We fly supplies out to small island and hill communities, and crewed flights eat up pilots we don't have. I need you to design a twin-engine autonomous cargo aircraft that we'll build for our own routes, 48 a year. It should carry 100 kg over 1,000 km at a cruise of 135 km/h, weigh no more than 450 kg at take-off with fuel and load, and take at least 600 litres of boxes. One person has to be able to load it by hand.

It lives in a shared hangar. The door is 11 m wide and 3 m high and our bay is 6.5 m long, and I want it to go in complete, with nothing taken off. It will work from mown grass strips and stand outside in the rain between flights. Design the structure for 3.8 g at full take-off weight, with a factor of 1.5 on top. Our sensors and ground carts are all 24 V, so keep to that on board.

There's nobody in it to sort out a fault. In flight, one failed flight computer or one failed control-surface actuator must not cost us the aircraft. The strips have a mechanic with ordinary hand tools and not much else, so dents and tears have to be repairable there, and a dead control-surface actuator has to be swapped without opening up the structure.

# The design

**What the load and the hangar settle**

Fuel comes first. At 135 km/h (37.5 m/s), 1,000 km takes 7.4 h. Assume a lift-to-drag ratio of 10 and about 495 kg: drag is 485 N, thrust power 18.2 kW, and shaft power at 75% propeller efficiency 24.2 kW. At 0.35 kg/kWh that burns 63 kg. Two welded tanks of 41 litres would hold only 60 kg, so I make them 47 litres each. They hold 69 kg, which leaves 6 kg, or about 40 minutes, in reserve.

That leaves at most 281 kg for the empty aircraft. I keep this as the budget, but my piece-by-piece estimate is 325 kg, still to be weighed. I therefore size the structure at 325 + 100 + 69 = 494 kg.

For power I take two air-cooled industrial V-twins of 18.6 kW at 3,600 rpm, 49 N m each. A 1,280 mm propeller on the crankshaft has a tip speed of π × 1.28 × 60 = 241 m/s, which is acceptable, so there is no reducer. A 1,000 mm propeller would lose about 15% of the static thrust. The key carries 49 / 0.0143 = 3.4 kN, or 11 MPa in shear over its 50 mm, before the engine's torque peaks.

**One wide box to hang everything on**

The obvious body is a narrow pod with engines out on the wings. Beside a pod 600 mm wide, propellers of this size need their axes about 990 mm from the centreline. I choose a flat body 1,880 mm wide, of aerofoil section between two upright walls. The engines bolt to its front frame only 700 mm out, so a dead engine yaws the aircraft less. The booms rivet along the walls' upper edges and the main legs stand just inside the walls. The price is more skin in the airflow.

Cargo lies behind the main frame on a 1 mm floor over three 2 mm beams. Below the deck's beams and the lid's ribs there is 0.468 × 1.878 × 0.406 plus 0.396 × 1.878 × 0.42, about 670 litres. The lid hinges at its front edge, rises on two gas struts and shuts with two quarter-turn latches. The loader stands behind the wing and reaches in from the side, over a boom whose top is 1,265 mm high. The load's centre belongs at y = 490 mm, 70 mm ahead of the main axles. A bay filled evenly has its centre near 640 mm, behind them, so heavy boxes must go in front. A wrong load could tip it or bring it down, so load sensors in the legs must warn the loader and block take-off.

A tailplane low between the booms would sit in the wake of the body and propellers. I put it on top of two fins at 2,470 mm, about 0.9 m above the propeller discs. At a lift coefficient of 0.6 in cruise it pulls 1.35 kN. Half of that, 1.42 m behind a boom's last rivet, bends the 100 × 1.6 tube to 80 MPa.

**The wing and its strut**

At 3.8 g the lift is 18.4 kN, or 1,850 N per metre of span if spread evenly. A cantilever wing would see 13.8 kN m at its root. A strut 1,370 mm out cuts the peak to 1,850 × 2.49² / 2 = 5.7 kN m, so I accept its drag. The moment about the root bolts is 14.4 kN m and the strut's line passes 0.53 m below them, so the strut pulls 27 kN. With the factor that is 41 kN on M12 bolts in double shear, good for about 80 kN. But the worst of the lug's four bolts takes about 21 kN: 690 MPa of bearing on the spar's 3 mm web, where 6061-T6 stands about 600. The web needs a doubler there.

The main spar is an extruded 6061-T6 channel 122 mm deep with 3 mm walls. On its own it would reach 280 MPa at 5.7 kN m, just past yield. With the factor that is 420 MPa, past its strength of 310. So a strap of the same alloy, 34 × 4 mm, lies on the skin over each flange, from 250 mm inboard of the strut to 490 mm outboard. With the factor and the rivet holes the spar then sees about 270 MPa, and about 300 where the straps end. A strap carries up to 32 kN, and only 11 steel rivets inboard of the strut share it: 2.9 kN each, against about 2.9, so the straps must reach further in. The four straps add 1.3 kg with their rivets. Skins, the wing's weight and the fall of lift toward the tip all relieve the spar, but only a static test can clear the factor of 1.5.

The strut also pushes the two wings together with 26 kN through a 10 mm 7075 plate across the body. Left free over 1,880 mm, that plate would buckle at under 2 kN. Six equipment-bay ribs hold it every 260 mm, which raises this to about 44 kN at its pierced sections, against 38 kN with the factor. That is before counting the 6.5 mm offset between the plate and the spar's web, whose bending must still be worked out.

**Sheet metal at 48 a year**

Moulded composite shells would be smooth, but a strip mechanic can't easily mend them. Riveted aluminium he can patch. At this volume frames, ribs and skins are laser-cut with most of their holes, then folded or rolled, with no press tools. That asks for straight flanges, so ribs are flanged only where the skin runs flat. Spars and struts are sawn from extrusions. Cowlings are doubly curved and root fairings taper two ways, so both are thermoformed; fin caps and fin root fairings are printed in nylon.

**Surfaces that can outvote a jam**

Each wing has two flaps and two ailerons, the tailplane four elevators, and each fin a rudder. Every one of the 14 segments has its own servo and a 1:1 pushrod. I estimate hinge moment as 0.01 per degree × dynamic pressure × span × chord²:

- Aileron, 20° at cruise: 7.0 N m, against 8.5 rated.
- Elevator, 25° at cruise: 8.8 N m, against 8.5 rated and 18 peak.
- Rudder, 25° at cruise: 11 N m, also against 8.5 and 18. Full throw can only be brief.
- Flap, 35° at 100 km/h: 8.6 N m, against 12 rated.

Each servo hangs on its own hatch behind four screws. Three computers vote on a bus fed from both ends. Two 20 A alternators, each with a battery, supply 24 V. Wing cables unplug at the walls and run through grommets in the ribs; tail cables run inside the booms. A throttle servo of 0.8 N m sits beside each carburettor.

**Wheels on grass**

The main wheels ride on 410 mm trailing arms with 95 mm of travel. The springs alone absorb a sink of about 1.3 m/s; the dampers must do the rest. Brakes of 80 N m give 500 N at each tyre. A single pump on the steering's node could fail together with the steering and leave the aircraft rolling toward people. So each main wheel has its own pump, and the steering has a node apart from theirs: after one fault it can still brake or steer. The nose wheel has only 26 mm of travel. Its servo gives 12 × 1.4 = 16.8 N m, which holds a side force of about 250 N at the tyre. One hardened 20 mm pin serves as axle, pivot and damper pin throughout.

**Assembly and service**

Tanks, equipment shelf and frames go together first, then the walls close round them. Engine mounts, nose gear, belly and main gear follow, then floor, engines, booms and fins, tailplane, lid and covers. The wings come last, each on two M12 bolts, one M8 and a strut. The equipment bay opens by 30 screws. A cowling comes off forward only after the nose cover, which hides its inboard screws, and its spinner, propeller, backplate and air filter, so throttle work is slow.

**Against the brief**

- 48 a year: the processes suit it, but it isn't shown; hours and jigs per aircraft have to be worked out.
- 100 kg load: not shown. At 3.8 g and 1.5 it weighs 5.6 kN; floor and beams have to be calculated for that, then tested.
- 1,000 km at 135 km/h: not shown. 69 kg of fuel against 63 burnt is too little to spare on assumed drag and consumption; both must be established, then tested in flight.
- 450 kg: missed, at an estimated 494 kg, 10% over. Engines lighter than these 37 kg V-twins must be found, no thirstier and strong enough to climb on one; the structure must shed the rest.
- 600 litres: about 670, of which some 640 is clear of the switches and cables on the walls. That boxes fill it so closely needs a packing plan to show.
- Loading by one person: missed as drawn. The floor's middle is 1,040 mm in from the boom's outer side and 530 mm below its top, beyond an arm's reach, and under the deck it is worse. It needs a sliding tray or another door.
- Door and bay: met. Span is 9.96 m over the lamps, height 2.56 m with elevators up, length 5.83 m.
- 3.8 g and 1.5: missed as drawn. The strapped main spar sees about 270 MPa beside the strut and 300 at the straps' ends, against 310, which is too close, and its web fails at the strut's lug. The doubler, longer straps and the carry-through's sum come first, then the static test.
- 24 V: met by the bus and every unit on it; the engines' starters and alternators must be ordered for it.
- One failed computer or surface actuator: provided for in the layout, to be tested in flight. Holding off a rudder jammed at full throw takes 11 N m for good, so the rudders need the flaps' 12 N m servos. A failed node takes both ailerons of one wing, or half the elevators.
- Grass strips: to be tested; nose travel is short and must be lengthened first.
- Rain: servos and boxes are sealed and the lid has seals, but its hinge line still needs one; to be tested.
- Field repair: met for the riveted skins; a torn plastic cowling, fairing or fin cap has to be replaced, so each strip gets a set of spares.
- Surface-actuator swap: met, through its hatch.

Three more weak spots remain. One engine gives at best 14 kW of thrust power, and level flight at 100 km/h needs about 13.5, with next to nothing left to climb. Nothing warns of a wrong load yet: the load sensors' kind, their place in the three legs, their wiring and their limits have to be worked out. Lighter engines will move the balance aft, so it must be set anew and confirmed by weighing.

The model that follows has neither the load sensors nor the lighter engines and structure, with the balance set for them. Both hold up its release for building, as do the open points above.

design.py (build123d, millimetres) builds the pieces and their assembly, and ends with product, the parts list, where each made piece names the folder of its shop programs. Its other words: bodies: what moves as one, the first standing still; joins: how the copies of a body hold; joints: a tree, each at 0 in the pose drawn; stops: copies that meet at the end of a range; loops: pins that close a linkage; rolls: how it runs on the floor; springs: their two ends; cables: drawn only; order: each copy with the way it comes from, and how far; show: about six seconds of the product at work; along: threaded on before the wire is fixed; carries: the load of its use; yearly: how many are made in a year; spec: the ratings, loads, sizes and flows of such a product; drives: what moves each axis; tools: tool points with their payload; balances: it walks, flies, swims or balances. Part 1 of 6:

FILE: design.py
"""Twin-engine autonomous cargo aircraft: riveted aluminium airframe, twin booms, fixed tricycle gear.

x runs along the span toward the left wing, y aft from the wing's leading edge, z up from the floor.
Outlines are lists of corners (u, v) or (u, v, radius); they run clockwise, with the metal on their right.
"""
import math
from collections import defaultdict
from dataclasses import dataclass
from functools import cache

from build123d import *


# ---- Sheet, rivets and screws
THIN, SKIN, FRAME, PLATE, THICK = 0.4, 0.5, 1.0, 6.0, 10.0  # gauges
BEND = 3  # inside radius of a bend, in thicknesses
TAB, TAB_RIVET = 20, 12  # height of a flange and of its rivet line, from the back of the web
RIVET, BIG_RIVET, RIVET_PLAY = 3.2, 4.8, 0.1
CLEAR = {3: 3.4, 4: 4.5, 5: 5.5, 6: 6.6, 8: 9, 10: 11, 12: 13}
PITCH = {3: 0.5, 4: 0.7, 5: 0.8, 6: 1.0, 8: 1.25, 10: 1.5, 12: 1.75}
HEXAGON = {4: (7, 2.8, 3.2), 5: (8, 3.5, 4.7), 6: (10, 4, 5.2), 8: (13, 5.3, 6.8), 10: (16, 6.4, 8.4), 12: (18, 7.5, 10.8)}  # across flats, head, nut
TAPPER, TAPPER_LENGTH, TAPPER_PILOT, TAPPER_CLEAR = 3.5, 9.5, 2.8, 3.9  # sheet-metal screws, in booms and spars
CLINCH_HOLE, CLINCH_BODY = {4: 5.4, 5: 6.4}, {4: 7.9, 5: 8.7}  # self-clinching nuts
PIN_HOLE, PIN_BOLT_HOLE = 12.2, 10.2  # for the M12 and M10 bolts that work in shear

# ---- Body: an aerofoil between two flat walls
HALF, FIREWALL_Y, NOSE_HALF = 940, -400, 456
BELLY = [(2480, 925), (1450, 742, 9000), (900, 668, 4000), (620, 641, 4000), (-40, 608, 2600), (FIREWALL_Y, 650)]
TOP = [(FIREWALL_Y, 1192), (-120, 1250, 1300), (90, 1276, 1100), (400, 1279, 1100), (960, 1228, 4000), (2480, 945)]
NOSE = [(FIREWALL_Y - 1, 650), (-530, 675, 200), (-650, 780, 205), (-672, 940, 245), (-570, 1135, 280), (FIREWALL_Y - 1, 1191)]
WALL_END = [(2540, 1252, 20), (2540, 1175, 20), (2470, 1080, 60)]  # the walls run on level above the lid, to carry the booms
DECK_START, LID_HINGE_Y, LID_HALF, LID_HINGE = 225, 693, 934, 1860
INSIDE, WALL_RIVET_X = HALF - FRAME, HALF - TAB_RIVET
BELLY_TABS = [(2040, 2440), (1650, 2000), (985, 1250), (716, 820), (230, 520), (-372, -262)]
TOP_TABS = [(-372, -180), (-62, 22), (158, 295), (505, 635)]
NOSE_TABS, NOSE_SCREW_Y = [(0, -470, -430), (4, -460, -430)], -446
FRONT_GAUGE, FRAME_RIVETS, FRAME_FLANGE = 2, (-840, -420, 0, 420, 840), 915
FLOOR_Z, FLOOR_END, FLOOR_FRAMES, BULKHEAD_Y, TAIL_BEAM_Y = 735, 1064, (480, 760, 1040), 1760, 2400
FLOOR_BEAM_GAUGE, BAY_RIB_TIES = 2, (1176, 1240)  # the ties are the heights of a bay rib's rivets in the upper carry-through
SHELF_Z, BAY_RIBS = 1085, (-650, -390, -130, 130, 390, 650)
BAY_RIB_HOLES = [(-250, 1150, 70), (-130, 1165, 90), (-10, 1172, 100), (110, 1175, 100)]
UPPER_BEAM, LOWER_BEAM, REAR_BEAM_Z = (1160, 1256), (628, 722), 1142  # the wings' carry-through plates
LID_RIBS, LID_RIVETS, SEAL, SEAL_GAP = (300, 908.6), (745, 1200, 1560, 1920, 2290), (12, 6), 4
LIP = (20, 1.5)  # the seals along the lid's sides
LID_BEAM, LID_BEAM_GAUGE, LID_ARM, LID_ARM_RIVETS = (2345, 2395), 1.2, 4, [(745, 1215), (850, 1200), (1180, 1150), (1270, 1135)]
LATCH_X, LATCH_Y, LATCH_DEPTH = 520, 2375, 24
STAY_X, STAY_FOOT, STAY_HEAD, STAY_OPEN, STAY_SPACER = 925.8, (758, 975), (943, 1200), 485, 8
TANK, TANK_X, TANK_Z, TANK_GAUGE, TANK_END = (320, 260), 260, 900, 1.5, 2  # 47 litres each
FILLER_Y, FILLER_D, FILLER_WALL, FILLER_TOP, OUTLET_Y, OUTLET_D = -20, 50, 2, 1272, 110, 8
SENDER_Y, SENDER_D, SENDER_THREAD, SENDER_SPIGOT, SENDER_HEAD, SENDER_HOLE = -100, 12, 18, 20, 32, 40  # a port M12 x 1.5, under a hole in the shelf

# ---- Wing
WING_ROOT, WING_Z, DIHEDRAL, WING_LENGTH = 1090, 1185, 1.5, 3860
WING_SECTION = [(677, -56), (110, -36, 450), (26, -28, 60), (-4, -10, 22), (6, 28, 52), (62, 66, 200), (150, 85, 270), (300, 83, 650), (470, 52, 1400), (680, 0)]
WING_SPAR_Y, WING_SPLICE = 200, 1440
WING_RIBS = [(12, 1), (365, 1), (720, 1), (1080, 1), (WING_SPLICE - 12, -1), (WING_SPLICE + 12, 1), (1800, 1), (2160, 1), (2440, 1), (2725, 1), (3008, 1), (3290, 1), (3575, 1), (WING_LENGTH - 12, -1)]  # rivet line, way of the flanges
FLAP, AILERON, SURFACE_CHORD = 1070, 840, 220  # rudders are flap segments, elevators are aileron segments
SEAM_PITCH = {FLAP: 100, AILERON: 160}  # at most, on the rear spar ahead of such a segment
CLOSING_RIBS, CLOSING_TAB_RIVETS, CLOSING_WEB_RIVETS = (TAB_RIVET, WING_SPLICE - TAB_RIVET, WING_SPLICE + TAB_RIVET), 3, (-9, 9)  # they take the wing's torque where a skin ends
FLAP_DROOP, AILERON_DROOP, ELEVATOR_DROOP = 30, 15, 18
FLAPS_AT, AILERONS_AT = (541, 1619), (2584, 3432)
MAIN_STUB, REAR_STUB, ROOT_BOLTS, REAR_BOLT = 140, 42, (-115, -50), -22  # spar ends inboard of the root rib
WING_NODES, WING_GROMMET = (900, 2855), 3710
STRUT_PIN, STRUT_FOOT = (1370, -68), (980, 632)  # on the wing; on the body
STRUT_LUG_BOLTS = [(STRUT_PIN[0] + u, v) for u in (-120, 30) for v in (-8, 52)]
SPAR_STRAP, STRAP_WIDTH, STRAP_Y, STRAP_PITCH, STRAP_SPAN = 4, 34, 220, 23.2, (-14, 18)  # the pitch keeps its rivets clear of the ribs and of the spar's own; the span counts pitches from the splice
STRUT_SECTION = [(-12, 17, 20), (14, 17, 30), (52, 4, 3), (52, -4, 3), (14, -17, 30), (-12, -17, 20), (-32, -9, 9), (-32, 9, 9)]
FORK, FORK_REACH, FORK_BOLTS, FORK_SLOT = (34, 26, 120), 45, (68, 100), (34, PLATE + 0.3)
FAIRING_WALL, FAIRING_END, CLEAT_Y = 1.5, 340, 270
FAIRING_AT_BODY = [(440, -112), (60, -112, 170), (-98, -60, 60), (-92, 30, 70), (50, 98, 240), (440, 98)]
FAIRING_AT_WING = [(400, -42), (60, -42, 170), (-8, -18, 24), (0, 36, 50), (90, 87, 200), (400, 87)]
WING_TIP = [(-10, -14, 22), (2, 34, 50), (110, 90, 160), (700, 90, 12), (700, -62, 12), (60, -40, 160)]

# ---- Tail
TAIL_Z, TAIL_HALF, TAIL_GAP = 2470, 1700, 90
TAIL_SECTION = [(547, -27.5), (310, -40.5, 1400), (150, -40.5, 600), (45, -29, 150), (-3, -13, 16), (-3, 13, 16), (45, 29, 150), (150, 40.5, 600), (310, 40.5, 1400), (550, 27.5)]
TAIL_SPAR_Y, TAIL_NEUTRAL = 225, -3.5  # spar place; angle of a centred surface to the skin ahead of it
ELEVATORS_AT = (424, 1272)
TAIL_NODE, FIN_NODE, TAIL_GROMMET = 776, 960, 1550
TAIL_TIP = [(-10, -22, 22), (-10, 22, 22), (130, 46, 300), (560, 36, 10), (560, -36, 10), (130, -46, 300)]
TAIL_BLOCK, BLOCK_WALL = (50, 60, 40), 3  # between a fin's spar and the tailplane's
BOOM_X, BOOM_Z, BOOM_D, BOOM_WALL, BOOM_START = 990, 1215, 100, 1.6, 300
BOOM_RIVETS, PLUG_FACE, PLUG_SKIRT = (400, 900, 1300, 1700, 2100, 2440, 2470, 2500), 12, 36
BOOM_BEAM_Y, POST_Y, POST, FIN_GUSSET = 323, 2445, (40, 4), 2
FIN_Y, FIN_TOP, FIN_LENGTH, RUDDER_AT = 3670, 2425, 1150, 590

# ---- Hinges, servos and links, measured from the hinge line on the lower skin
LEAF, LEAF_WIDTH, KNUCKLE, KNUCKLE_LENGTH, HINGE_PIN, HINGE_RIVET = 1.2, 25, 5, 70, 2.4, 16
REAR_WEB, REAR_WALL = -31.5, 1.6
TAIL_Y = FIN_Y + REAR_WALL + TAIL_BLOCK[1]  # the tailplane's spars lie one joint block behind the fins'
SURFACE_TOP = [(27, THIN), (3.5, THIN, 2), (15, 49, 2), (SURFACE_CHORD - 16, 2 * THIN, 1.5), (SURFACE_CHORD, 2 * THIN)]
HATCH, LONG_HATCH, HATCH_Y, HATCH_LAP, CLIP = (140, 140), (202, 122), -110, 16, 0.4
SERVO_FRAME, FRAME_RAIL = (170, 148), (224, 24, 10)  # under a servo's hatch; length, width and flange of its front rail
SERVO, SERVO_SHAFT_Y, SERVO_SQUARE, SERVO_HOLES = (68, 96, 34), -140, 8, (52, 76)
ARM, ARM_T, ARM_X, HORN_T, BALL_WIDTH, ROD_END = 45, 6, 29, 2, 8, 33
ARM_OUTLINE, ARM_SQUARE = [(-11, 11, 9), (11, 11, 9), (7, -ARM - 7, 6), (-7, -ARM - 7, 6)], SERVO_SQUARE + 0.1
PUSHROD, PUSHROD_D, PUSHROD_THREAD = 100, 8, 16

# ---- Landing gear
GEAR_X, MAIN_AXLE, MAIN_TYRE, NOSE_AXLE, NOSE_TYRE, TYRE_WIDTH = 907, (560, 160), 320, (-965, 140), 280, 92
ARM_LENGTH, ARM_SLOPE, ARM_GAP, ARM_PIN = 410, 23, 128, (84, 57)  # trailing arm; the damper's pin from the pivot
LEG, LEG_WALL, LEG_LEAN, LEG_LENGTH, LEG_LUG = 50, 6, 20, 400, (104, 230)
CHEEK, GUSSET, HOSE_HOLE = 4, 3, (-62, 150)
GEAR_BOLTS, CHEEK_SCREWS = [(0, 650), (0, 700), (-162, 650)], [(120, 652), (165, 700), (110, 890)]  # into the frame and through the wall
GUSSET_RIVETS = [(y + u, z + v) for y, z in ((-320, 682), (-15, 655), (158, 1015)) for u, v in ((-15, 0), (15, 0), (0, 26))]
RAKE, NOSE_TUBE, NOSE_TUBE_WALL, NOSE_PIVOT, NOSE_PIN, NOSE_LUG = 29, 40, 4, 190, (-103, 142), (-78, 312)  # from the axle, along the leg
NOSE_BLOCKS, NOSE_BLOCK, STEERING_ARM, STEERING_HUB = (772, 922), (90, 64, 30), 15, 28
STEERING_REACH, STEERING_NEUTRAL, STEERING_RATIO, STEERING_WINDOW = 65, 5, 1.4, 47  # the leg's lever, the servo arm's angle when straight, the link's least ratio, its way through the wall
PIN_D, BOSS_D, BOSS_BORE, DAMPER_EYE, GEAR_TRAVEL = 20, 32, 23, 24, (-2, 12)  # one pin serves as axle, pivot and damper pin
PIN_PLAY, PIN_THREAD, JOURNAL, STEERING_TIE = 0.04, (10, 22), 39.9, 3
BUSH_PLAY = 0.08  # the bore of a plastic bush is E10 once it is pressed in, which leaves room for cold and damp
DISC_D, DISC_X, CALLIPER_AT = 170, 55.5, 86

# ---- Engines; lengths run aft from the cowling's front edge
ENGINE_X, ENGINE_Z = 700, 935
COWL_FRONT, COWL_WALL, COWL_HALF = -1025, 1.8, 240
COWL_SEAM = 0.09  # half the glue line between the halves
COWL_NET = [  # rings of guide points (out, aft of the front edge, up) from the upper seam to the lower one
    [(-8, -30, 123), (44, -30, 119), (83, -30, 97), (110, -30, 61), (125, -30, 22), (125, -30, -22), (107, -30, -71), (59, -30, -113), (-8, -30, -123)],
    [(-8, -4, 126), (45, -4, 122), (85, -4, 99), (113, -4, 62), (128, -4, 22), (128, -4, -22), (110, -4, -73), (61, -4, -116), (-8, -4, -126)],
    [(-8, 14, 134), (48, 15, 130), (92, 16, 106), (120, 16, 66), (131, 16, 23), (131, 16, -23), (114, 16, -78), (64, 16, -122), (-8, 16, -133)],
    [(-8, 22, 210), (85, 28, 208), (180, 38, 208), (210, 42, 125), (140, 38, 50), (138, 42, -25), (122, 45, -90), (70, 45, -134), (-8, 45, -143)],
    [(-8, 62, 290), (115, 68, 284), (225, 78, 264), (COWL_HALF, 84, 135), (185, 92, 55), (165, 102, -30), (152, 112, -122), (95, 112, -166), (-8, 112, -172)],
    [(-8, 190, 314), (130, 190, 306), (COWL_HALF, 190, 285), (COWL_HALF, 190, 150), (222, 200, 55), (200, 210, -50), (195, 220, -165), (120, 220, -203), (-8, 220, -210)],
    [(-8, 360, 304), (170, 360, 295), (COWL_HALF, 360, 282), (COWL_HALF, 360, 160), (COWL_HALF, 360, 40), (COWL_HALF, 360, -90), (234, 360, -222), (150, 360, -252), (-8, 360, -262)],
    [(-8, 480, 288), (190, 480, 279), (COWL_HALF, 480, 268), (COWL_HALF, 480, 170), (COWL_HALF, 480, 30), (COWL_HALF, 480, -150), (COWL_HALF, 480, -254), (150, 480, -276), (-8, 480, -292)],
    [(-8, 580, 274), (200, 580, 264), (COWL_HALF, 580, 254), (COWL_HALF, 580, 170), (COWL_HALF, 580, 30), (COWL_HALF, 580, -160), (COWL_HALF, 580, -274), (150, 580, -292), (-8, 580, -314)],
    [(-8, 690, 258), (200, 690, 248), (COWL_HALF, 690, 238), (COWL_HALF, 690, 170), (COWL_HALF, 690, 30), (COWL_HALF, 690, -160), (COWL_HALF, 690, -286), (150, 690, -300), (-8, 690, -322)],
]
COWL_LENGTH = FIREWALL_Y - COWL_FRONT - 3
COWL_CUT_TILT = 40  # the inlet and the filter's slot are cut along a line this far above dead ahead
INLET, INLET_AT, INLET_SLANT = (128, 62), (142, 42, 168), 28
FILTER_SLOT, FILTER_SLOT_AT = (118, 112), (0, 88, 272)
COWL_SCREWS, COWL_SCREW_Y = (-130, 10, 150), COWL_LENGTH - 12
ENGINE_BACK, ISOLATOR, ISOLATOR_AT = 352, 30, 85
MOUNT_PLATE, MOUNT_TUBE, MOUNT_WALL, MOUNT_FROM, MOUNT_TO, MOUNT_BOLT = 4, 16, 1.5, (22, 125), (172, 208), 210
FIREWALL_HOLES, GROMMET, MOUNT_WASHER = (100, 195), 25, (42, 3)
TAILPIPE_Y, TAILPIPE_NOTCH = 570, 32
CARB_Y, CARB_TOP, THROTTLE_Z, THROTTLE_PLATE, FILTER_Z = 98, 258, 210, 2, (319, 382)
PROP_D, PROP_Y, PROP_HUB, PROP_PITCH, PROP_CIRCLE, PROP_PILOT = 1280, -60, 64, 800, 75, 47  # the usual flange of light propellers: six M8 on 75, pilot 47
BLADE = [(40, 60, 48), (125, 74, 32), (260, 86, 15), (450, 72, 8), (600, 52, 5), (PROP_D / 2, 44, 3.5)]  # radius, chord, thickness
SHAFT_D, KEY, KEY_PLAY, HUB_FLANGE, HUB_LENGTH = 28.6, 6.35, 0.04, 14, 94  # the 1 1/8 inch keyed shaft of industrial V-twins
SPINNER = [(2, 0), (13, 0, 14), (84, 84, 300), (127, 200, 300), (127, 296)]
SPINNER_TIP, SPINNER_WALL, BACKPLATE, BLADE_SLOT = -300, 1.2, 1.5, (72, 96)

# ---- Electronics
BOX, BOX_POCKET, BOX_LEDGE, BOX_LID = (116, 56, 30), (100, 46), 8, 3
GASKET, GASKET_SEAT, GASKET_DEPTH = 2, (105, 52), 1.4
BOX_SCREWS, BOX_FEET, BOARD_SCREWS, GLANDS = [(s * 54, t * 23) for s in (1, -1) for t in (1, -1)], 54, 45, (13, 19)
BOARD, BOARD_CORNER = (98, 44, 1.6), 6
COMPUTERS, BAY_NODES = [(0, -260), (0, -130), (0, -10)], [(0, 110), (790, -250), (-790, -250), (-260, 110)]  # the first node works the brakes, the last one the steering
UNITS = {"Battery": (150, 110, 78), "Power unit": (130, 100, 55), "Radio": (110, 80, 36), "Brake actuator": (120, 70, 60), "Fuel pump": (110, 46, 46), "Altimeter": (50, 46, 40)}
TOP_SOCKETS = {"Battery": [(-55, 30)], "Altimeter": [(0, 0)], "Power unit": [(x, y) for x in (35, -35) for y in (-30, -10, 10, 30)]}
UNIT_AT = {"Battery": (520, -295), "Power unit": (520, -130), "Radio": (790, -10), "Brake actuator": (260, -250)}
SHELF_UNITS = [(name, side * x, y) for name, (x, y) in UNIT_AT.items() for side in (1, -1)]
PUMP_X, SWITCH_AT, AERIAL_AT, TIE_DOWN_X = 300, (900, 790), (300, 570), 600
LINK_AERIAL_X, AERIAL_STUD = 540, 20  # within reach of a pump's hatch
LOOM_HOLE, SHELF_HOLE, STEERING_HOLE, BELLY_HATCH_Y = (850, 1128), (870, 110), (-120, 1140), -318
WALL_SOCKETS, SOCKET_D, SOCKET_ENDS = {"wing": (250, 1176), "tail": (274, 1230)}, 16, (-23, 35)

# ================================================================ Sketches and features that many pieces share
def right_of(a, b):
    """The unit vector to the right of the way from a to b."""
    length = math.dist(a[:2], b[:2])
    return Vector(b[1] - a[1], a[0] - b[0]) / length


def turning(a, b, c):
    """The angle in radians by which the outline turns right at b."""
    p, q = right_of(a, b), right_of(b, c)
    return math.atan2(p.Y * q.X - p.X * q.Y, p.dot(q))


def inset(corners, depth, closed=False):
    """The parallel outline at that depth into the metal."""
    out, last = [], len(corners) - 1
    for k, here in enumerate(corners):
        before, after = corners[k - 1], corners[(k + 1) % len(corners)]
        p = right_of(before, here) if k or closed else right_of(here, after)
        q = right_of(here, after) if k < last or closed else p
        moved = Vector(*here[:2]) + (p + q) * (depth / (1 + p.dot(q)))
        radius = [max(here[2] - depth * math.copysign(1, turning(before, here, after)), 0)] if here[2:] else []
        out.append((moved.X, moved.Y, *radius))
    return out


def outline(corners):
    """A face inside the corners, each rounded by its radius."""
    ends = []
    for before, here, after in zip(corners[-1:] + corners, corners, corners[1:] + corners[:1]):
        point, radius = Vector(*here[:2]), sum(here[2:])
        angle = turning(before, here, after)
        reach = radius * math.tan(abs(angle) / 2)
        ends.append((point + (Vector(*before[:2]) - point).normalized() * reach, point + (Vector(*after[:2]) - point).normalized() * reach, math.copysign(radius, angle)))
    with BuildSketch(mode=Mode.PRIVATE) as sketch:
        with BuildLine():
            for (start, end, radius), following in zip(ends, ends[1:] + ends[:1]):
                if radius:
                    RadiusArc(start, end, radius)
                Line(end, following[0])
        make_face()
    return sketch.sketch


def strip(corners, gauge):
    """The section of a bent or rolled sheet whose outer face follows the corners."""
    return outline(corners + inset(corners, gauge)[::-1])


def flat_at(corners, k, y, depth=0.0):
    """The point at y on the k-th straight of a (y, z) outline, at that depth under it."""
    (y0, z0), (y1, z1) = corners[k][:2], corners[k + 1][:2]
    point = Vector(y, z0 + (z1 - z0) * (y - y0) / (y1 - y0)) + right_of(corners[k], corners[k + 1]) * depth
    return point.X, point.Y


def straight_at(corners, y):
    return next(k for k, (a, b) in enumerate(zip(corners, corners[1:])) if min(a[0], b[0]) <= y <= max(a[0], b[0]))


def level(corners, y, depth=0.0):
    """Height and slope at y of the face that lies at that depth under a (y, z) outline."""
    (y0, z0), (y1, z1) = (flat_at(corners, straight_at(corners, y), y + step, depth) for step in (0, 1))
    slope = (z1 - z0) / (y1 - y0)
    return z0 + slope * (y - y0), slope


def spot(at, outward):
    """The place of a fastener: its head bears at this point and faces outward."""
    return Plane(at, z_dir=outward).location


def on_flat(corners, k, x, y, depth=0.0):
    """A fastener's place on the k-th straight of a (y, z) outline."""
    inward = right_of(corners[k], corners[k + 1])
    return spot((x, *flat_at(corners, k, y, depth)), (0, -inward.X, -inward.Y))


def on_skin(corners, x, y, depth=0.0):
    return on_flat(corners, straight_at(corners, y), x, y, depth)


def way(place):
    return place.z_axis.direction


def mirrored(place, side):
    """The same fastener's place on the side given."""
    return spot((side * place.position.X, place.position.Y, place.position.Z), (side * way(place).X, way(place).Y, way(place).Z))


def both_sides(places):
    return [mirrored(place, side) for side in (1, -1) for place in places]


def sunk(places, depth):
    return [place * Pos(0, 0, -depth) for place in places]


def from_behind(places, stack):
    """The places on the far face of a stack of that thickness."""
    return [place * Rot(180, 0, 0) for place in sunk(places, stack)]


def drills(places, d, depth=14):
    """Cutters for holes at these places, for add(..., mode=Mode.SUBTRACT)."""
    bit = Solid.make_cylinder(d / 2, depth + 3, Plane.XY.offset(-depth))
    return [bit.moved(place) for place in places]


def rivet_holes(places, d=RIVET):
    return drills(places, d + RIVET_PLAY, 9)


def setback(gauge):
    """How far a web's edge lies inside the outer face of its flange."""
    return (BEND + 1) * gauge + 1


def flange(a, b, gauge, height=TAB, web=Plane.YZ, lean=0):
    """A flange bent up from a web that lies on that plane; its outer face runs from a to b, and leans over the web by that slope."""
    section = Plane(web.from_local_coords(a), x_dir=web.from_local_coords(right_of(a, b)) - web.origin, z_dir=web.from_local_coords(a) - web.from_local_coords(b))
    up = math.copysign(1, section.y_dir.dot(web.z_dir))
    corners = [(setback(gauge) + 1, 0), (0, 0, (BEND + 1) * gauge), (lean * height, up * height)]
    return Solid.extrude(section * strip(corners if up > 0 else corners[::-1], gauge).face(), web.from_local_coords(b) - web.from_local_coords(a))


def tab_on(corners, k, y0, y1, under):
    """The ends of a flange from y0 to y1 on the k-th straight of an outline, under a skin of that thickness."""
    return tuple(flat_at(corners, k, y, under) for y in sorted((y0, y1), reverse=corners[k][0] > corners[k + 1][0]))


def flange_on(corners, k, y0, y1, under, gauge):
    return flange(*tab_on(corners, k, y0, y1, under), gauge)


def relief(a, b, gauge):
    """The notch that frees a flange from a web which runs out to the skin."""
    inward, along = right_of(a, b), (Vector(b) - Vector(a)).normalized() * 3
    return [(p.X, p.Y) for p in (Vector(a) - along - inward * 2, Vector(b) + along - inward * 2, Vector(b) + along + inward * setback(gauge), Vector(a) - along + inward * setback(gauge))]


def oblong(u0, u1, v0, v1, radius=0):
    return [(u, v, radius) for u, v in ((u0, v0), (u0, v1), (u1, v1), (u1, v0))]


def centred(size, radius):
    return oblong(-size[0] / 2, size[0] / 2, -size[1] / 2, size[1] / 2, radius)


def spread(start, end, count):
    """The middles of that many equal shares."""
    return [start + (end - start) * (k + 0.5) / count for k in range(count)]


def symmetric(half):
    """A whole outline from its right half."""
    return half + [(-u, *rest) for u, *rest in reversed(half)]


def plate(plane, corners, gauge, rounds=(), windows=(), flanges=(), holes=()):
    """A web on that plane, pierced by round holes (u, v, diameter) and windows, with flanges (from, to[, height, lean]) folded toward its normal."""
    with BuildPart() as piece:
        with BuildSketch(plane):
            add(outline(corners))
            for window in windows:
                add(outline(window), mode=Mode.SUBTRACT)
            for u, v, d in rounds:
                with Locations((u, v)):
                    Circle(d / 2, mode=Mode.SUBTRACT)
        extrude(amount=gauge, dir=plane.z_dir)
        for a, b, *form in flanges:
            height, lean = form or (TAB, 0)
            add(flange(a, b, gauge, height, plane, lean))
        if holes:
            add(holes, mode=Mode.SUBTRACT)
    return piece.part


def rolled(corners, gauge, start, end, cuts):
    """A sheet from start to end along x, bent to a (y, z) outline."""
    with BuildPart() as piece:
        with BuildSketch(Plane.YZ.offset(start)):
            add(strip(corners, gauge))
        extrude(amount=end - start, dir=(1, 0, 0))
        add(cuts, mode=Mode.SUBTRACT)
    return piece.part


def block(x0, x1, y0, y1, z0, z1):
    return Solid.make_box(x1 - x0, y1 - y0, z1 - z0, Plane((x0, y0, z0)))


def facing_aft(y):
    """A plane across the aircraft; its first coordinate runs toward the right wing."""
    return Plane((0, y, 0), x_dir=(-1, 0, 0), z_dir=(0, 1, 0))


def facing_forward(y):
    return Plane.XZ.offset(-y)


def other_hand(part):
    with BuildPart() as twin:
        add(part)
        mirror(about=Plane.YZ, mode=Mode.REPLACE)
    return twin.part


def hatch_screws(size):
    """About the middle of a hatch, which lies under z = 0."""
    return [spot((s * (size[0] / 2 - HATCH_LAP - 12), t * (size[1] - HATCH_LAP) / 2, -FRAME), DOWN) for t in (1, -1) for s in (1, -1)]


def hatch_opening(place, size):
    """The cutters for the opening under a hatch, and for its screws."""
    opening = plate(Plane.XY.offset(-3), centred((size[0] - 2 * HATCH_LAP, size[1] - 2 * HATCH_LAP), 5), 6)
    return [opening.solid().moved(place)] + drills([place * p for p in hatch_screws(size)], CLEAR[4], 5)


def hatch(size, holes, windows=()):
    return plate(Plane.XY.offset(-FRAME), centred(size, 8), FRAME, windows=windows, holes=drills(hatch_screws(size), CLEAR[4]) + holes)


def turned(profile, cuts=()):
    """A piece turned about z from (radius, z) corners."""
    with BuildPart() as piece:
        with BuildSketch(Plane.XZ):
            add(outline(profile))
        revolve(axis=Axis.Z)
        if cuts:
            add(cuts, mode=Mode.SUBTRACT)
    return piece.part


def sleeve(d, bore, length, edge=0.5):
    """The profile of a ring or bar from z = 0, its outer edges broken."""
    return [(bore / 2, length), (d / 2 - edge, length), (d / 2, length - edge), (d / 2, edge), (d / 2 - edge, 0), (bore / 2, 0)]


def tube(d, wall, length, cuts=()):
    return turned(oblong(d / 2 - wall, d / 2, 0, length), cuts)


def end_holes(length):
    return [spot((0, 0, length), UP), spot((0, 0, 0), DOWN)]


X, Y, Z = Vector(1, 0, 0), Vector(0, 1, 0), Vector(0, 0, 1)
UP, DOWN = (0, 0, 1), (0, 0, -1)
FOOT = (Align.CENTER, Align.CENTER, Align.MIN)
HANGING = (Align.CENTER, Align.CENTER, Align.MAX)
ACROSS = Rot(0, 90, 0)  # turns z into x
AFT = Rot(-90, 0, 0)  # turns z into y
ON_CLIPS = Pos(0, 0, -CLIP)  # from a skin's outer face to its hatch


# ================================================================ Standard parts
@cache
def make_blind_rivet(d, grip):
    r = d / 2
    return turned([(0, 0.4 * d), (0.5 * d, 0.35 * d), (d, 0.1 * d), (d, 0), (r, 0), (r, -grip), (1.45 * r, -grip), (1.1 * r, -grip - d), (0, -grip - d)])


@cache
def make_cap_screw(d, length):
    with BuildPart() as screw:
        Cylinder(d / 2, length, align=HANGING)
        Cylinder(0.75 * d + 0.5, d, align=FOOT)
        with BuildSketch(Plane.XY.offset(d)):
            RegularPolygon({3: 2.5, 4: 3, 5: 4, 6: 5, 8: 6}[d] / 2, 6, major_radius=False)
        extrude(amount=-0.55 * d, mode=Mode.SUBTRACT)
    return screw.part


@cache
def make_button_screw(d, length):
    rim = d * (0.95 if d < 6 else 0.875)
    with BuildPart() as screw:
        add(turned([(0, 0.55 * d), (0.4 * d, 0.55 * d), (0.75 * d, 0.3 * d), (rim, 0.1 * d), (rim, 0), (d / 2, 0), (d / 2, -length), (0, -length)]))
        with BuildSketch(Plane.XY.offset(0.55 * d)):
            RegularPolygon({4: 2.5, 5: 3, 6: 4, 10: 6}[d] / 2, 6, major_radius=False)
        extrude(amount=-0.35 * d, mode=Mode.SUBTRACT)
    return screw.part


@cache
def make_tapping_screw():
    r = TAPPER / 2
    return turned([(0, 2.9), (2.2, 2.9), (3.3, 1.6), (3.3, 0), (r, 0), (r, 2.8 - TAPPER_LENGTH), (0.35, -TAPPER_LENGTH), (0, -TAPPER_LENGTH)])


@cache
def make_bolt(d, length):
    with BuildPart() as bolt:
        with BuildSketch():
            RegularPolygon(HEXAGON[d][0] / 2, 6, major_radius=False)
        extrude(amount=HEXAGON[d][1])
        Cylinder(d / 2, length, align=HANGING)
    return bolt.part


@cache
def make_lock_nut(d):
    flats, _, height = HEXAGON[d]
    with BuildPart() as nut:
        with BuildSketch():
            RegularPolygon(flats / 2, 6, major_radius=False)
        extrude(amount=height)
        Cylinder(0.46 * flats, height + 0.3 * d, align=FOOT)
        Cylinder(d / 2, 2 * d, align=FOOT, mode=Mode.SUBTRACT)
    return nut.part


def make_plain_nut(d, flats, height):
    with BuildPart() as nut:
        with BuildSketch():
            RegularPolygon(flats / 2, 6, major_radius=False)
            Circle(d / 2, mode=Mode.SUBTRACT)
        extrude(amount=height)
    return nut.part


def make_clinch_nut(d):
    body, shank = CLINCH_BODY[d] / 2, CLINCH_HOLE[d] / 2
    return turned([(d / 2, 2), (body, 2), (body, 0), (shank, 0), (shank, -0.9), (d / 2, -0.9)])


def make_nut_plate():
    return turned([(2, 4.6), (3.4, 4.6), (3.4, 0.8), (7, 0.8), (7, 0), (2, 0)])


def make_clip_nut(gauge):
    """On a sheet that lies on z = 0, over its edge toward -y."""
    back, tip = -HATCH_LAP / 2 - 1, 6
    with BuildPart() as clip:
        add(rolled([(tip, -CLIP), (back, -CLIP, CLIP + 0.15), (back, gauge + CLIP, CLIP + 0.15), (tip, gauge + CLIP)], CLIP, -6, 6, drills([Location()], CLEAR[4])))
        with Locations((0, 0, gauge)):
            add(tube(6.6, 1.3, 4.4))
    return clip.part


def make_flange_bolt():
    with BuildPart() as bolt:
        add(turned([(0, 1.9), (4, 1.9), (5.9, 1), (5.9, 0), (2.5, 0), (2.5, -10), (0, -10)]))
        with BuildSketch():
            RegularPolygon(4, 6, major_radius=False)
        extrude(amount=5.4)
    return bolt.part


def make_penny_washer():
    return turned(oblong(3.2, 15, 0, 1.5))


def make_blanking_plug():
    return turned([(0, 4), (8, 4, 1), (8, 0), (6, 0), (6, -8), (0, -8)], [block(-1, 1, -9, 9, 2.5, 5)])


@cache
def make_set_screw(d, length):
    with BuildPart() as screw:
        add(turned([(0, 0), (d / 2, 0), (d / 2, 0.5 - length), (d / 2 - 0.5, -length), (0, -length)]))
        with BuildSketch():
            RegularPolygon(d / 4, 6, major_radius=False)
        extrude(amount=-d / 2, mode=Mode.SUBTRACT)
    return screw.part


@cache
def make_bush(bore, d, length, rim, t):
    """Flanged plastic bush; the flange stands on z = 0."""
    return turned([(bore / 2, t), (rim / 2, t), (rim / 2, 0), (d / 2, 0), (d / 2, t + 0.8 - length), (d / 2 - 0.5, t - length), (bore / 2, t - length)])


def make_grommet(panel, hole=GROMMET):
    r = hole / 2
    return turned([(r - 3, 2), (r + 3, 2, 0.8), (r + 3, 0), (r, 0), (r, -panel), (r + 1, -panel), (r - 0.5, -panel - 3), (r - 3, -panel - 3)])


def make_wall_socket():
    """With its plug mated; the flange lies on the wall."""
    r, (inner, outer) = SOCKET_D / 2, SOCKET_ENDS
    return turned([(0, outer), (6, outer), (9.5, outer - 9), (9.5, 3), (11, 3), (11, 0), (r, 0), (r, -10), (6.5, -10), (6.5, inner), (0, inner)])


def make_cable_gland():
    with BuildPart() as gland:
        add(turned([(3, 22), (6, 22), (8.35, 17), (8.35, 5.5), (6, 5.5), (6, -8), (3, -8)]))
        with BuildSketch():
            RegularPolygon(7.5, 6, major_radius=False)
            Circle(3, mode=Mode.SUBTRACT)
        extrude(amount=3.5)
    return gland.part

@dataclass(frozen=True, eq=False)
class Aerofoil:
    """One section with its structure. Flats are numbered along the outline; the first and last carry the rear spar."""
    corners: list
    gauge: float
    spar_y: float
    spar_flange: float
    spar_wall: float
    spar_flats: tuple  # lower, upper
    nose_tabs: list  # flat, from y, to y
    main_tabs: list
    nose_holes: list  # y, z, diameter
    main_holes: list
    cable_holes: list  # y, z of the holes for grommets
    tooling: list  # y, z of the ribs' tooling holes, which take the tip plate's rivets

    @property
    def hinge(self):
        """The frame of the hinge line: y aft along the lower skin, z into the section."""
        (y0, z0), (y1, z1) = self.corners[0][:2], self.corners[1][:2]
        return Pos(0, y0, z0) * Rot(math.degrees(math.atan2(z0 - z1, y0 - y1)), 0, 0) * Pos(0, 3, 0)

    @property
    def rear_y(self):
        return round(self.corners[0][0] + 3 + REAR_WEB, 1)

    @property
    def rear_flats(self):
        return 0, len(self.corners) - 2

    def middle(self, flats, y):
        return round(sum(flat_at(self.corners, k, y)[1] for k in flats) / 2)

    def tab_rivets(self, tabs, x, closing=False):
        return [on_flat(self.corners, k, x, y) for k, y0, y1 in tabs for y in spread(y0, y1, CLOSING_TAB_RIVETS if closing and y0 > self.spar_y else 1)]

    def web_rivet(self, x):
        return spot((x, self.spar_y - self.gauge, self.middle(self.spar_flats, self.spar_y)), (0, -1, 0))

    def rear_web_rivets(self, x, closing):
        return [spot((x, self.rear_y + REAR_WALL, self.middle(self.rear_flats, self.rear_y) + z), (0, 1, 0)) for z in (CLOSING_WEB_RIVETS if closing else [0])]


WING_FOIL = Aerofoil(WING_SECTION, SKIN, WING_SPAR_Y, 40, 3, (0, 6), [(1, 45, 95), (5, 101, 119)], [(0, 255, 425), (0, 455, 625), (7, 358, 424), (8, 520, 630)],
                     [(62, 14, 52), (142, 22, 76)], [(385, 10, 76), (485, 0, 62), (575, -13, 44)], [(280, 20)], [(100, -18), (437, 28), (615, -20)])
TAIL_FOIL = Aerofoil(TAIL_SECTION, THIN, TAIL_SPAR_Y, 30, REAR_WALL, (1, 7), [(2, 65, 115), (6, 65, 115)], [(0, 360, 500), (8, 360, 500)],
                     [(80, 0, 38), (160, 0, 52)], [(275, 0, 52), (455, 0, 40)], [(330, 0), (392, 0)], [(45, 0), (361, 0), (495, 0)])


@dataclass(frozen=True, eq=False)
class Panel:
    """A wing, fin or tailplane along x."""
    foil: Aerofoil
    ribs: list  # rivet line, way of the flanges
    surfaces: list  # middle, length
    nodes: tuple
    grommets: tuple = ()  # in the main spar
    tip: float = None
    closing_ribs: tuple = ()  # rivet lines, on a panel whose skin carries all its torque

    def bays(self):
        lines = [x for x, _ in self.ribs]
        return [(a, b) for a, b in zip(lines, lines[1:]) if b - a > 200]

    def seam(self, start, end):
        """Where the upper skin is riveted to the rear spar in that bay."""
        _, length = min(self.surfaces, key=lambda surface: abs(surface[0] - (start + end) / 2))
        return spread(start, end, math.ceil((end - start) / SEAM_PITCH[length]) if self.closing_ribs else 1)

    def rib_rivets(self, tabs):
        return [p for x, _ in self.ribs for p in self.foil.tab_rivets(tabs, x, x in self.closing_ribs)]

    def rear_web_rivets(self):
        return [p for x, _ in self.ribs for p in self.foil.rear_web_rivets(x, x in self.closing_ribs)]

    def ribs_under(self, rivets, names):
        """The copy of the rib that each rivet holds."""
        return [name for p in rivets for name, (x, _) in zip(names, self.ribs) if abs(p.position.X - x) < 1]

    def spar_rivets(self):
        foil = self.foil
        return [on_flat(foil.corners, k, sum(bay) / 2, foil.spar_y + foil.spar_flange / 2) for bay in self.bays() for k in foil.spar_flats]

    def rear_rivets(self):
        foil = self.foil
        return [on_flat(foil.corners, foil.rear_flats[1], x, foil.rear_y + 13) for bay in self.bays() for x in self.seam(*bay)]

    def hinge_rivets(self):
        return [Pos(x, 0, 0) * self.foil.hinge * p for x, length in self.surfaces for p in leaf_rivets(length, -1)]

    def hatch_place(self, x):
        return Pos(x, 0, 0) * self.foil.hinge * Pos(0, HATCH_Y, 0)

    def frame_rivets(self):
        return [self.hatch_place(x) * p for x, _ in self.surfaces for p in servo_frame_rivets()]

    def grommet_places(self):
        return [self.foil.web_rivet(x) * Pos(0, 0, -self.foil.gauge) for x in self.grommets]

    def rib_grommets(self):
        """One in each web that cables pass; the fin's top rib takes them further aft."""
        webs = {x - hand * TAB_RIVET: hand for x, hand in self.ribs if abs(x - hand * TAB_RIVET) != self.tip}
        return [spot((x - hand / 2, *self.foil.cable_holes[x == 0 and not self.tip]), -X * hand) for x, hand in webs.items()]

    def hatches(self):
        """Middle and size of the servos' and the nodes' hatches."""
        return [(x, HATCH) for x, _ in self.surfaces] + [(x, LONG_HATCH) for x in self.nodes]


WING = Panel(WING_FOIL, WING_RIBS, [(x, FLAP) for x in FLAPS_AT] + [(x, AILERON) for x in AILERONS_AT], WING_NODES, (WING_GROMMET,), WING_LENGTH, CLOSING_RIBS)
TAIL_RIBS = [(230, 1), (620, 1), (BOOM_X - TAIL_GAP / 2 - TAB_RIVET, -1), (BOOM_X + TAIL_GAP / 2 + TAB_RIVET, 1), (1400, 1), (TAIL_HALF - TAB_RIVET, -1)]
TAIL = Panel(TAIL_FOIL, sorted((s * x, s * hand) for x, hand in TAIL_RIBS for s in (1, -1)), [(s * x, AILERON) for s in (1, -1) for x in ELEVATORS_AT], (TAIL_NODE, -TAIL_NODE), (TAIL_GROMMET, -TAIL_GROMMET), TAIL_HALF)
FIN = Panel(TAIL_FOIL, [(TAB_RIVET, 1), (400, 1), (780, 1), (FIN_LENGTH - TAB_RIVET, -1)], [(RUDDER_AT, FLAP)], (FIN_NODE,))  # x runs down from the fin's top


def channel(foil, flats, y, width, wall):
    """The section of a spar whose flanges lie under two flats of the skin and point aft."""
    def under(k, at):
        (y0, z0), (y1, z1) = flat_at(foil.corners, k, at, foil.gauge), flat_at(foil.corners, k, at + 1, foil.gauge)
        return at, z0 + (z1 - z0) * (at - y0) / (y1 - y0)
    low, high = flats
    corners = [under(low, y + width), under(low, y), under(high, y), under(high, y + width)]
    return corners + inset(corners, wall)[::-1]


def main_channel(foil):
    return channel(foil, foil.spar_flats, foil.spar_y, foil.spar_flange, foil.spar_wall)


def rear_channel(foil):
    return channel(foil, foil.rear_flats, foil.rear_y, 25, REAR_WALL)


def spar(section, start, end, holes):
    """A sawn length of an extruded channel; holes: (places, diameter)."""
    with BuildPart() as piece:
        with BuildSketch(Plane.YZ.offset(start)):
            add(outline(section))
        extrude(amount=end - start, dir=(1, 0, 0))
        add([bit for places, d in holes for bit in drills(places, d, 9)], mode=Mode.SUBTRACT)
    return piece.part


def main_spar_holes(panel):
    return [([panel.foil.web_rivet(x) for x, _ in panel.ribs] + panel.spar_rivets(), RIVET + RIVET_PLAY), (panel.grommet_places(), GROMMET)]


def rear_spar_holes(panel):
    return [(panel.rear_web_rivets() + panel.rear_rivets() + panel.hinge_rivets(), RIVET + RIVET_PLAY)]


def rib(foil, y0, y1, tabs, holes, ends, rivets, closing=False):
    """A pierced web from y0 to y1 on x = 0, with flanges to the skin and, at its ends, to the spars."""
    gauge = foil.gauge
    with BuildPart() as piece:
        with BuildSketch(Plane.YZ):
            add(outline(inset(foil.corners, gauge + setback(gauge) + 0.5)))
            with Locations(((y0 + y1) / 2, 0)):
                Rectangle(y1 - y0 - 2 * setback(gauge), 300, mode=Mode.INTERSECT)
            for y, z, d in holes + [(y, z, RIVET + RIVET_PLAY) for y, z in foil.tooling if y0 < y < y1]:
                with Locations((y, z)):
                    Circle(d / 2, mode=Mode.SUBTRACT)
        extrude(amount=gauge, dir=(1, 0, 0))
        add([flange_on(foil.corners, k, a, b, gauge, gauge) for k, a, b in tabs] + [flange(a, b, gauge) for a, b in ends])
        add(rivet_holes(foil.tab_rivets(tabs, TAB_RIVET, closing) + rivets), mode=Mode.SUBTRACT)
    return piece.part


@cache
def nose_rib(foil):
    z = foil.middle(foil.spar_flats, foil.spar_y)
    return rib(foil, -50, foil.spar_y, foil.nose_tabs, foil.nose_holes, [((foil.spar_y, z + 28), (foil.spar_y, z - 28))], [foil.web_rivet(TAB_RIVET)])


@cache
def main_rib(foil, closing=False):
    y, z, rear_z = foil.spar_y + foil.spar_wall, foil.middle(foil.spar_flats, foil.spar_y), foil.middle(foil.rear_flats, foil.rear_y)
    ends = [((y, z - 28), (y, z + 28)), ((foil.rear_y, rear_z + 18), (foil.rear_y, rear_z - 18))]
    return rib(foil, y, foil.rear_y, foil.main_tabs, foil.main_holes + [(*at, GROMMET) for at in foil.cable_holes], ends, [foil.web_rivet(TAB_RIVET), *foil.rear_web_rivets(TAB_RIVET, closing)], closing)


def skin(panel, start, end, cuts=()):
    """One sheet rolled round the nose from rear spar to rear spar, with its rivet holes and hatch openings."""
    foil = panel.foil
    here = lambda places: [p for p in places if start < p.position.X < end]
    with BuildPart() as piece:
        with BuildSketch(Plane.YZ.offset(start)):
            add(strip(foil.corners, foil.gauge))
        extrude(amount=end - start, dir=(1, 0, 0))
        openings = [cut for x, size in panel.hatches() if start < x < end for cut in hatch_opening(panel.hatch_place(x), size)]
        holes = rivet_holes(here(panel.rib_rivets(foil.nose_tabs + foil.main_tabs) + panel.spar_rivets() + panel.rear_rivets() + panel.hinge_rivets() + panel.frame_rivets()))
        add(holes + openings + list(cuts), mode=Mode.SUBTRACT)
    return piece.part


def web_bolts(y, points):
    """Places on a face that looks forward, from (x, z)."""
    return [spot((x, y, z), (0, -1, 0)) for x, z in points]


def root_bolts():
    return web_bolts(WING_SPAR_Y, [(x, WING_FOIL.middle(WING_FOIL.spar_flats, WING_SPAR_Y)) for x in ROOT_BOLTS])


def rear_root_bolt():
    return web_bolts(WING_FOIL.rear_y, [(REAR_BOLT, WING_FOIL.middle(WING_FOIL.rear_flats, WING_FOIL.rear_y))])


def strap_lines():
    """The rivets of a spar's strap, counted from the splice."""
    return [(k + 0.5) * STRAP_PITCH for k in range(*STRAP_SPAN)]


def strap_rivets(depth=0.0):
    return [on_flat(WING_SECTION, k, WING_SPLICE + x, STRAP_Y, depth) for k in WING_FOIL.spar_flats for x in strap_lines()]


def wing_main_holes():
    return main_spar_holes(WING) + [(root_bolts(), PIN_HOLE), (web_bolts(WING_SPAR_Y, STRUT_LUG_BOLTS), PIN_BOLT_HOLE), (strap_rivets(), BIG_RIVET + RIVET_PLAY)]


def wing_rear_holes():
    return rear_spar_holes(WING) + [(rear_root_bolt(), CLEAR[8])]


@cache
def make_wing_main_spar_left():
    return spar(main_channel(WING_FOIL), -MAIN_STUB, WING_LENGTH, wing_main_holes())


def make_wing_main_spar_right():
    return other_hand(make_wing_main_spar_left())


@cache
def make_wing_rear_spar_left():
    return spar(rear_channel(WING_FOIL), -REAR_STUB, WING_LENGTH, wing_rear_holes())


def make_wing_rear_spar_right():
    return other_hand(make_wing_rear_spar_left())


def make_wing_nose_rib_left():
    return nose_rib(WING_FOIL)


def make_wing_nose_rib_right():
    return other_hand(nose_rib(WING_FOIL))


def make_wing_main_rib_left():
    return main_rib(WING_FOIL)


def make_wing_main_rib_right():
    return other_hand(main_rib(WING_FOIL))


def make_wing_closing_rib_left():
    return main_rib(WING_FOIL, closing=True)


def make_wing_closing_rib_right():
    return other_hand(make_wing_closing_rib_left())


@cache
def make_inner_wing_skin_left():
    slot = Solid.make_box(2 * (WING_SPLICE - STRUT_PIN[0]), PLATE + 2, 10, Plane((2 * STRUT_PIN[0] - WING_SPLICE + 10, WING_SPAR_Y - PLATE - 1, -45)))  # for the strut's lug
    return skin(WING, 0, WING_SPLICE, [slot] + rivet_holes(strap_rivets(), BIG_RIVET))


def make_inner_wing_skin_right():
    return other_hand(make_inner_wing_skin_left())


@cache
def make_outer_wing_skin_left():
    return skin(WING, WING_SPLICE, WING_LENGTH, rivet_holes(strap_rivets(), BIG_RIVET))


def make_outer_wing_skin_right():
    return other_hand(make_outer_wing_skin_left())


def make_spar_strap():
    """On the skin over a flange of the main spar; its wide holes clear the heads of the rivets beneath."""
    start, end = (k * STRAP_PITCH for k in STRAP_SPAN)
    heads = [x for x in (sum(bay) / 2 - WING_SPLICE for bay in WING.bays()) if start < x < end]
    rounds = [(x, 0, BIG_RIVET + RIVET_PLAY) for x in strap_lines()] + [(x, 0, 9) for x in heads]
    return plate(Plane.XY, oblong(start, end, -STRAP_WIDTH / 2, STRAP_WIDTH / 2, 6), SPAR_STRAP, rounds)


def make_strut_lug():
    x, z = STRUT_PIN
    with BuildPart() as lug:
        with BuildSketch(Plane.XZ.offset(-WING_SPAR_Y)):
            add(outline([(x - 137, 69, 12), (x + 46, 69, 12), (x + 46, -24, 10), (x + 16, z - 19, 18), (x - 16, z - 19, 18), (x - 58, -26, 30), (x - 137, -26, 12)]))
            with Locations(*STRUT_LUG_BOLTS):
                Circle(PIN_BOLT_HOLE / 2, mode=Mode.SUBTRACT)
            with Locations(STRUT_PIN):
                Circle(PIN_HOLE / 2, mode=Mode.SUBTRACT)
        extrude(amount=PLATE, dir=(0, -1, 0))
    return lug.part


HORN_X = ARM_X + ARM_T + BALL_WIDTH  # the horn's inner face
HORN_ROOT, HORN_TAB = (29, 66), 24  # where it passes the bottom skin; its flanges
PIVOT_Z, SHAFT_Z = -KNUCKLE / 2, SERVO[2] / 2


def leaf_rivets(length, leaf):
    """leaf: -1 the fixed one, 1 the moving one."""
    end = length / 2 - 40
    steps = math.ceil(end / SEAM_PITCH[length])  # the fixed leaf's rivets are the lower skin's seam too
    lines = [end * k / steps for k in range(-steps, steps + 1)] if leaf < 0 else [s * x for s in (1, -1) for x in (110, end)]
    return [spot((x, leaf * HINGE_RIVET, -LEAF), DOWN) for x in lines]


def edge_rivets(length):
    return [spot((x, SURFACE_CHORD - 7, 0), DOWN) for x in (20 - length / 2, 0, length / 2 - 20)]


def end_rib_rivets(x):
    return [spot((x, 90, 0), DOWN), on_flat(SURFACE_TOP, 2, x, 90)]


def end_rib_lines(length):
    return TAB_RIVET - length / 2, length / 2 - TAB + TAB_RIVET


def horn_rivets():
    return [spot((HORN_X + 17, y, 0), DOWN) for y in (78, 95)] + [on_flat(SURFACE_TOP, 2, HORN_X + 17, y) for y in (42, 62)]


def servo_screws(z=-FRAME):
    """In the hinge's frame; the servo's output face lies 2 short of its arm."""
    return [spot((ARM_X - 2 - SERVO[0] / 2 + s * SERVO_HOLES[0] / 2, HATCH_Y + t * SERVO_HOLES[1] / 2, z), DOWN) for s in (1, -1) for t in (1, -1)]


def surface_rivets(length):
    return leaf_rivets(length, 1) + edge_rivets(length) + [p for x in end_rib_lines(length) for p in end_rib_rivets(x)] + horn_rivets()


def surface_top(length):
    """Upper skin, web and lower flange in one folded sheet."""
    with BuildPart() as top:
        with BuildSketch(Plane.YZ):
            add(strip(SURFACE_TOP, THIN))
        extrude(amount=length / 2, both=True)
        add(rivet_holes(surface_rivets(length)), mode=Mode.SUBTRACT)
    return top.part


def surface_bottom(length):
    with BuildPart() as bottom:
        with Locations((0, (SURFACE_CHORD + 3) / 2, 0)):
            Box(length, SURFACE_CHORD - 3, THIN, align=FOOT)
        slot = block(HORN_X - 0.4, HORN_X + HORN_T + 0.4, HORN_ROOT[0] - 1, HORN_ROOT[1] + 1.5, -1, 1)
        add(rivet_holes(surface_rivets(length)) + [slot], mode=Mode.SUBTRACT)
    return bottom.part


def make_long_surface_top():
    return surface_top(FLAP)


def make_long_surface_bottom():
    return surface_bottom(FLAP)


def make_short_surface_top():
    return surface_top(AILERON)


def make_short_surface_bottom():
    return surface_bottom(AILERON)


def make_surface_end_rib():
    low, deep = THIN + setback(THIN), THIN + setback(THIN)
    with BuildPart() as piece:
        with BuildSketch(Plane.YZ):
            add(outline([(130, low), (9, low, 2), (*flat_at(SURFACE_TOP, 2, 19, deep), 2), flat_at(SURFACE_TOP, 2, 130, deep)]))
            with Locations((42, 21)):
                Circle(10, mode=Mode.SUBTRACT)
        extrude(amount=THIN, dir=(1, 0, 0))
        add([flange((125, THIN), (35, THIN), THIN), flange_on(SURFACE_TOP, 2, 30, 105, THIN, THIN)])
        add(rivet_holes(end_rib_rivets(TAB_RIVET)), mode=Mode.SUBTRACT)
    return piece.part

def make_horn():
    """A rib between both skins, with a tongue that reaches down to the pushrod."""
    z, deep, (front, back) = PIVOT_Z - ARM, THIN + setback(HORN_T), HORN_ROOT
    top = [flat_at(SURFACE_TOP, 2, y, deep) for y in (32, 108)]
    corners = [(-14, z - 3, 8), (front, 0), *top, (top[1][0], deep), (back, deep, 1.5), (back, 0), (3, z - 11, 8)]
    flanges = [(*tab_on(SURFACE_TOP, 2, 34, 70, THIN), HORN_TAB, 0), ((103, THIN), (70, THIN), HORN_TAB, 0)]
    return plate(Plane.YZ.offset(HORN_X), corners, HORN_T, [(0, z, 5.1)], flanges=flanges, holes=rivet_holes(horn_rivets()))


def hinge_leaf(length, leaf, rivets):
    """One leaf of an extruded piano hinge, its back on z = 0; the fixed leaf holds the pin."""
    count = round(length / KNUCKLE_LENGTH) // 2 * 2 + 1
    step = length / count
    with BuildPart() as piece:
        with Locations((0, leaf * LEAF_WIDTH / 2, 0)):
            Box(length, LEAF_WIDTH, LEAF, align=HANGING)
        with Locations(Pos(0, 0, PIVOT_Z) * ACROSS):
            Cylinder(KNUCKLE / 2, length)
        with Locations([((k + 0.5) * step - length / 2, 0, PIVOT_Z) for k in range(leaf < 0, count, 2)]):
            Box(step + 0.2, KNUCKLE + 1.5, KNUCKLE + 1, mode=Mode.SUBTRACT)
        with Locations(Pos(0, 0, PIVOT_Z) * ACROSS):
            Cylinder(HINGE_PIN / 2 + 0.03 * (leaf > 0), length, mode=Mode.ADD if leaf < 0 else Mode.SUBTRACT)
        add(rivet_holes(rivets), mode=Mode.SUBTRACT)
    return piece.part


@cache
def make_surface_hinge_leaf(length, leaf):
    return hinge_leaf(length - 40, leaf, leaf_rivets(length, leaf))


def make_servo_hatch():
    shaft = SERVO_SHAFT_Y - HATCH_Y
    return hatch(HATCH, drills([Pos(0, -HATCH_Y, 0) * p for p in servo_screws()], CLEAR[4]), [oblong(ARM_X - 2, ARM_X + ARM_T + 2, shaft - 25, shaft + 25, 2)])


def servo_frame_rivets():
    y = (HATCH[1] - HATCH_LAP) / 2
    return [spot((s * x, t * y, 0), DOWN) for s in (1, -1) for x, t in ((SERVO_FRAME[0] / 2 - 7, 1), (FRAME_RAIL[0] / 2 - 10, -1))]


def make_servo_frame():
    """Inside the skin; it spreads the pushrod's couple toward the ribs."""
    (w, l), (length, width, height), front = SERVO_FRAME, FRAME_RAIL, -SERVO_FRAME[1] / 2 - 3
    corners = symmetric([(w / 2, l / 2, 6), (w / 2, front + width, 6), (length / 2, front + width, 6), (length / 2, front + setback(FRAME))])
    opening = centred([size - 2 * HATCH_LAP for size in HATCH], 5)
    holes = rivet_holes(servo_frame_rivets()) + drills(hatch_screws(HATCH), CLINCH_HOLE[4])
    return plate(Plane.XY, corners, FRAME, windows=[opening], flanges=[((length / 2, front), (-length / 2, front), height, 0)], holes=holes)


def make_node_hatch():
    return hatch(LONG_HATCH, drills(box_feet(Location(), FRAME), CLEAR[4]))


def make_servo_case():
    face = ARM_X - 2
    with BuildPart() as case:
        with Locations((face - SERVO[0] / 2, HATCH_Y, 0)):
            Box(*SERVO, align=FOOT)
        chamfer(case.edges().filter_by(Axis.X), 4)
        with Locations(Pos(face, SERVO_SHAFT_Y, SHAFT_Z) * ACROSS):
            Cylinder(7.05, 20, align=HANGING, mode=Mode.SUBTRACT)  # the output's bearing
        add(drills(servo_screws(0), 4, 10), mode=Mode.SUBTRACT)
    return case.part


def make_servo_output():
    """Along x from the case's face; the arm sits on the 8 mm square."""
    with BuildPart() as shaft:
        with Locations(Pos(2, 0, 0) * ACROSS):
            Cylinder(7, 21.9, align=HANGING)
            Box(SERVO_SQUARE, SERVO_SQUARE, ARM_T - 0.2, align=FOOT)
        add(drills([Pos(2 + ARM_T, 0, 0) * ACROSS], 5, 13), mode=Mode.SUBTRACT)
    return shaft.part
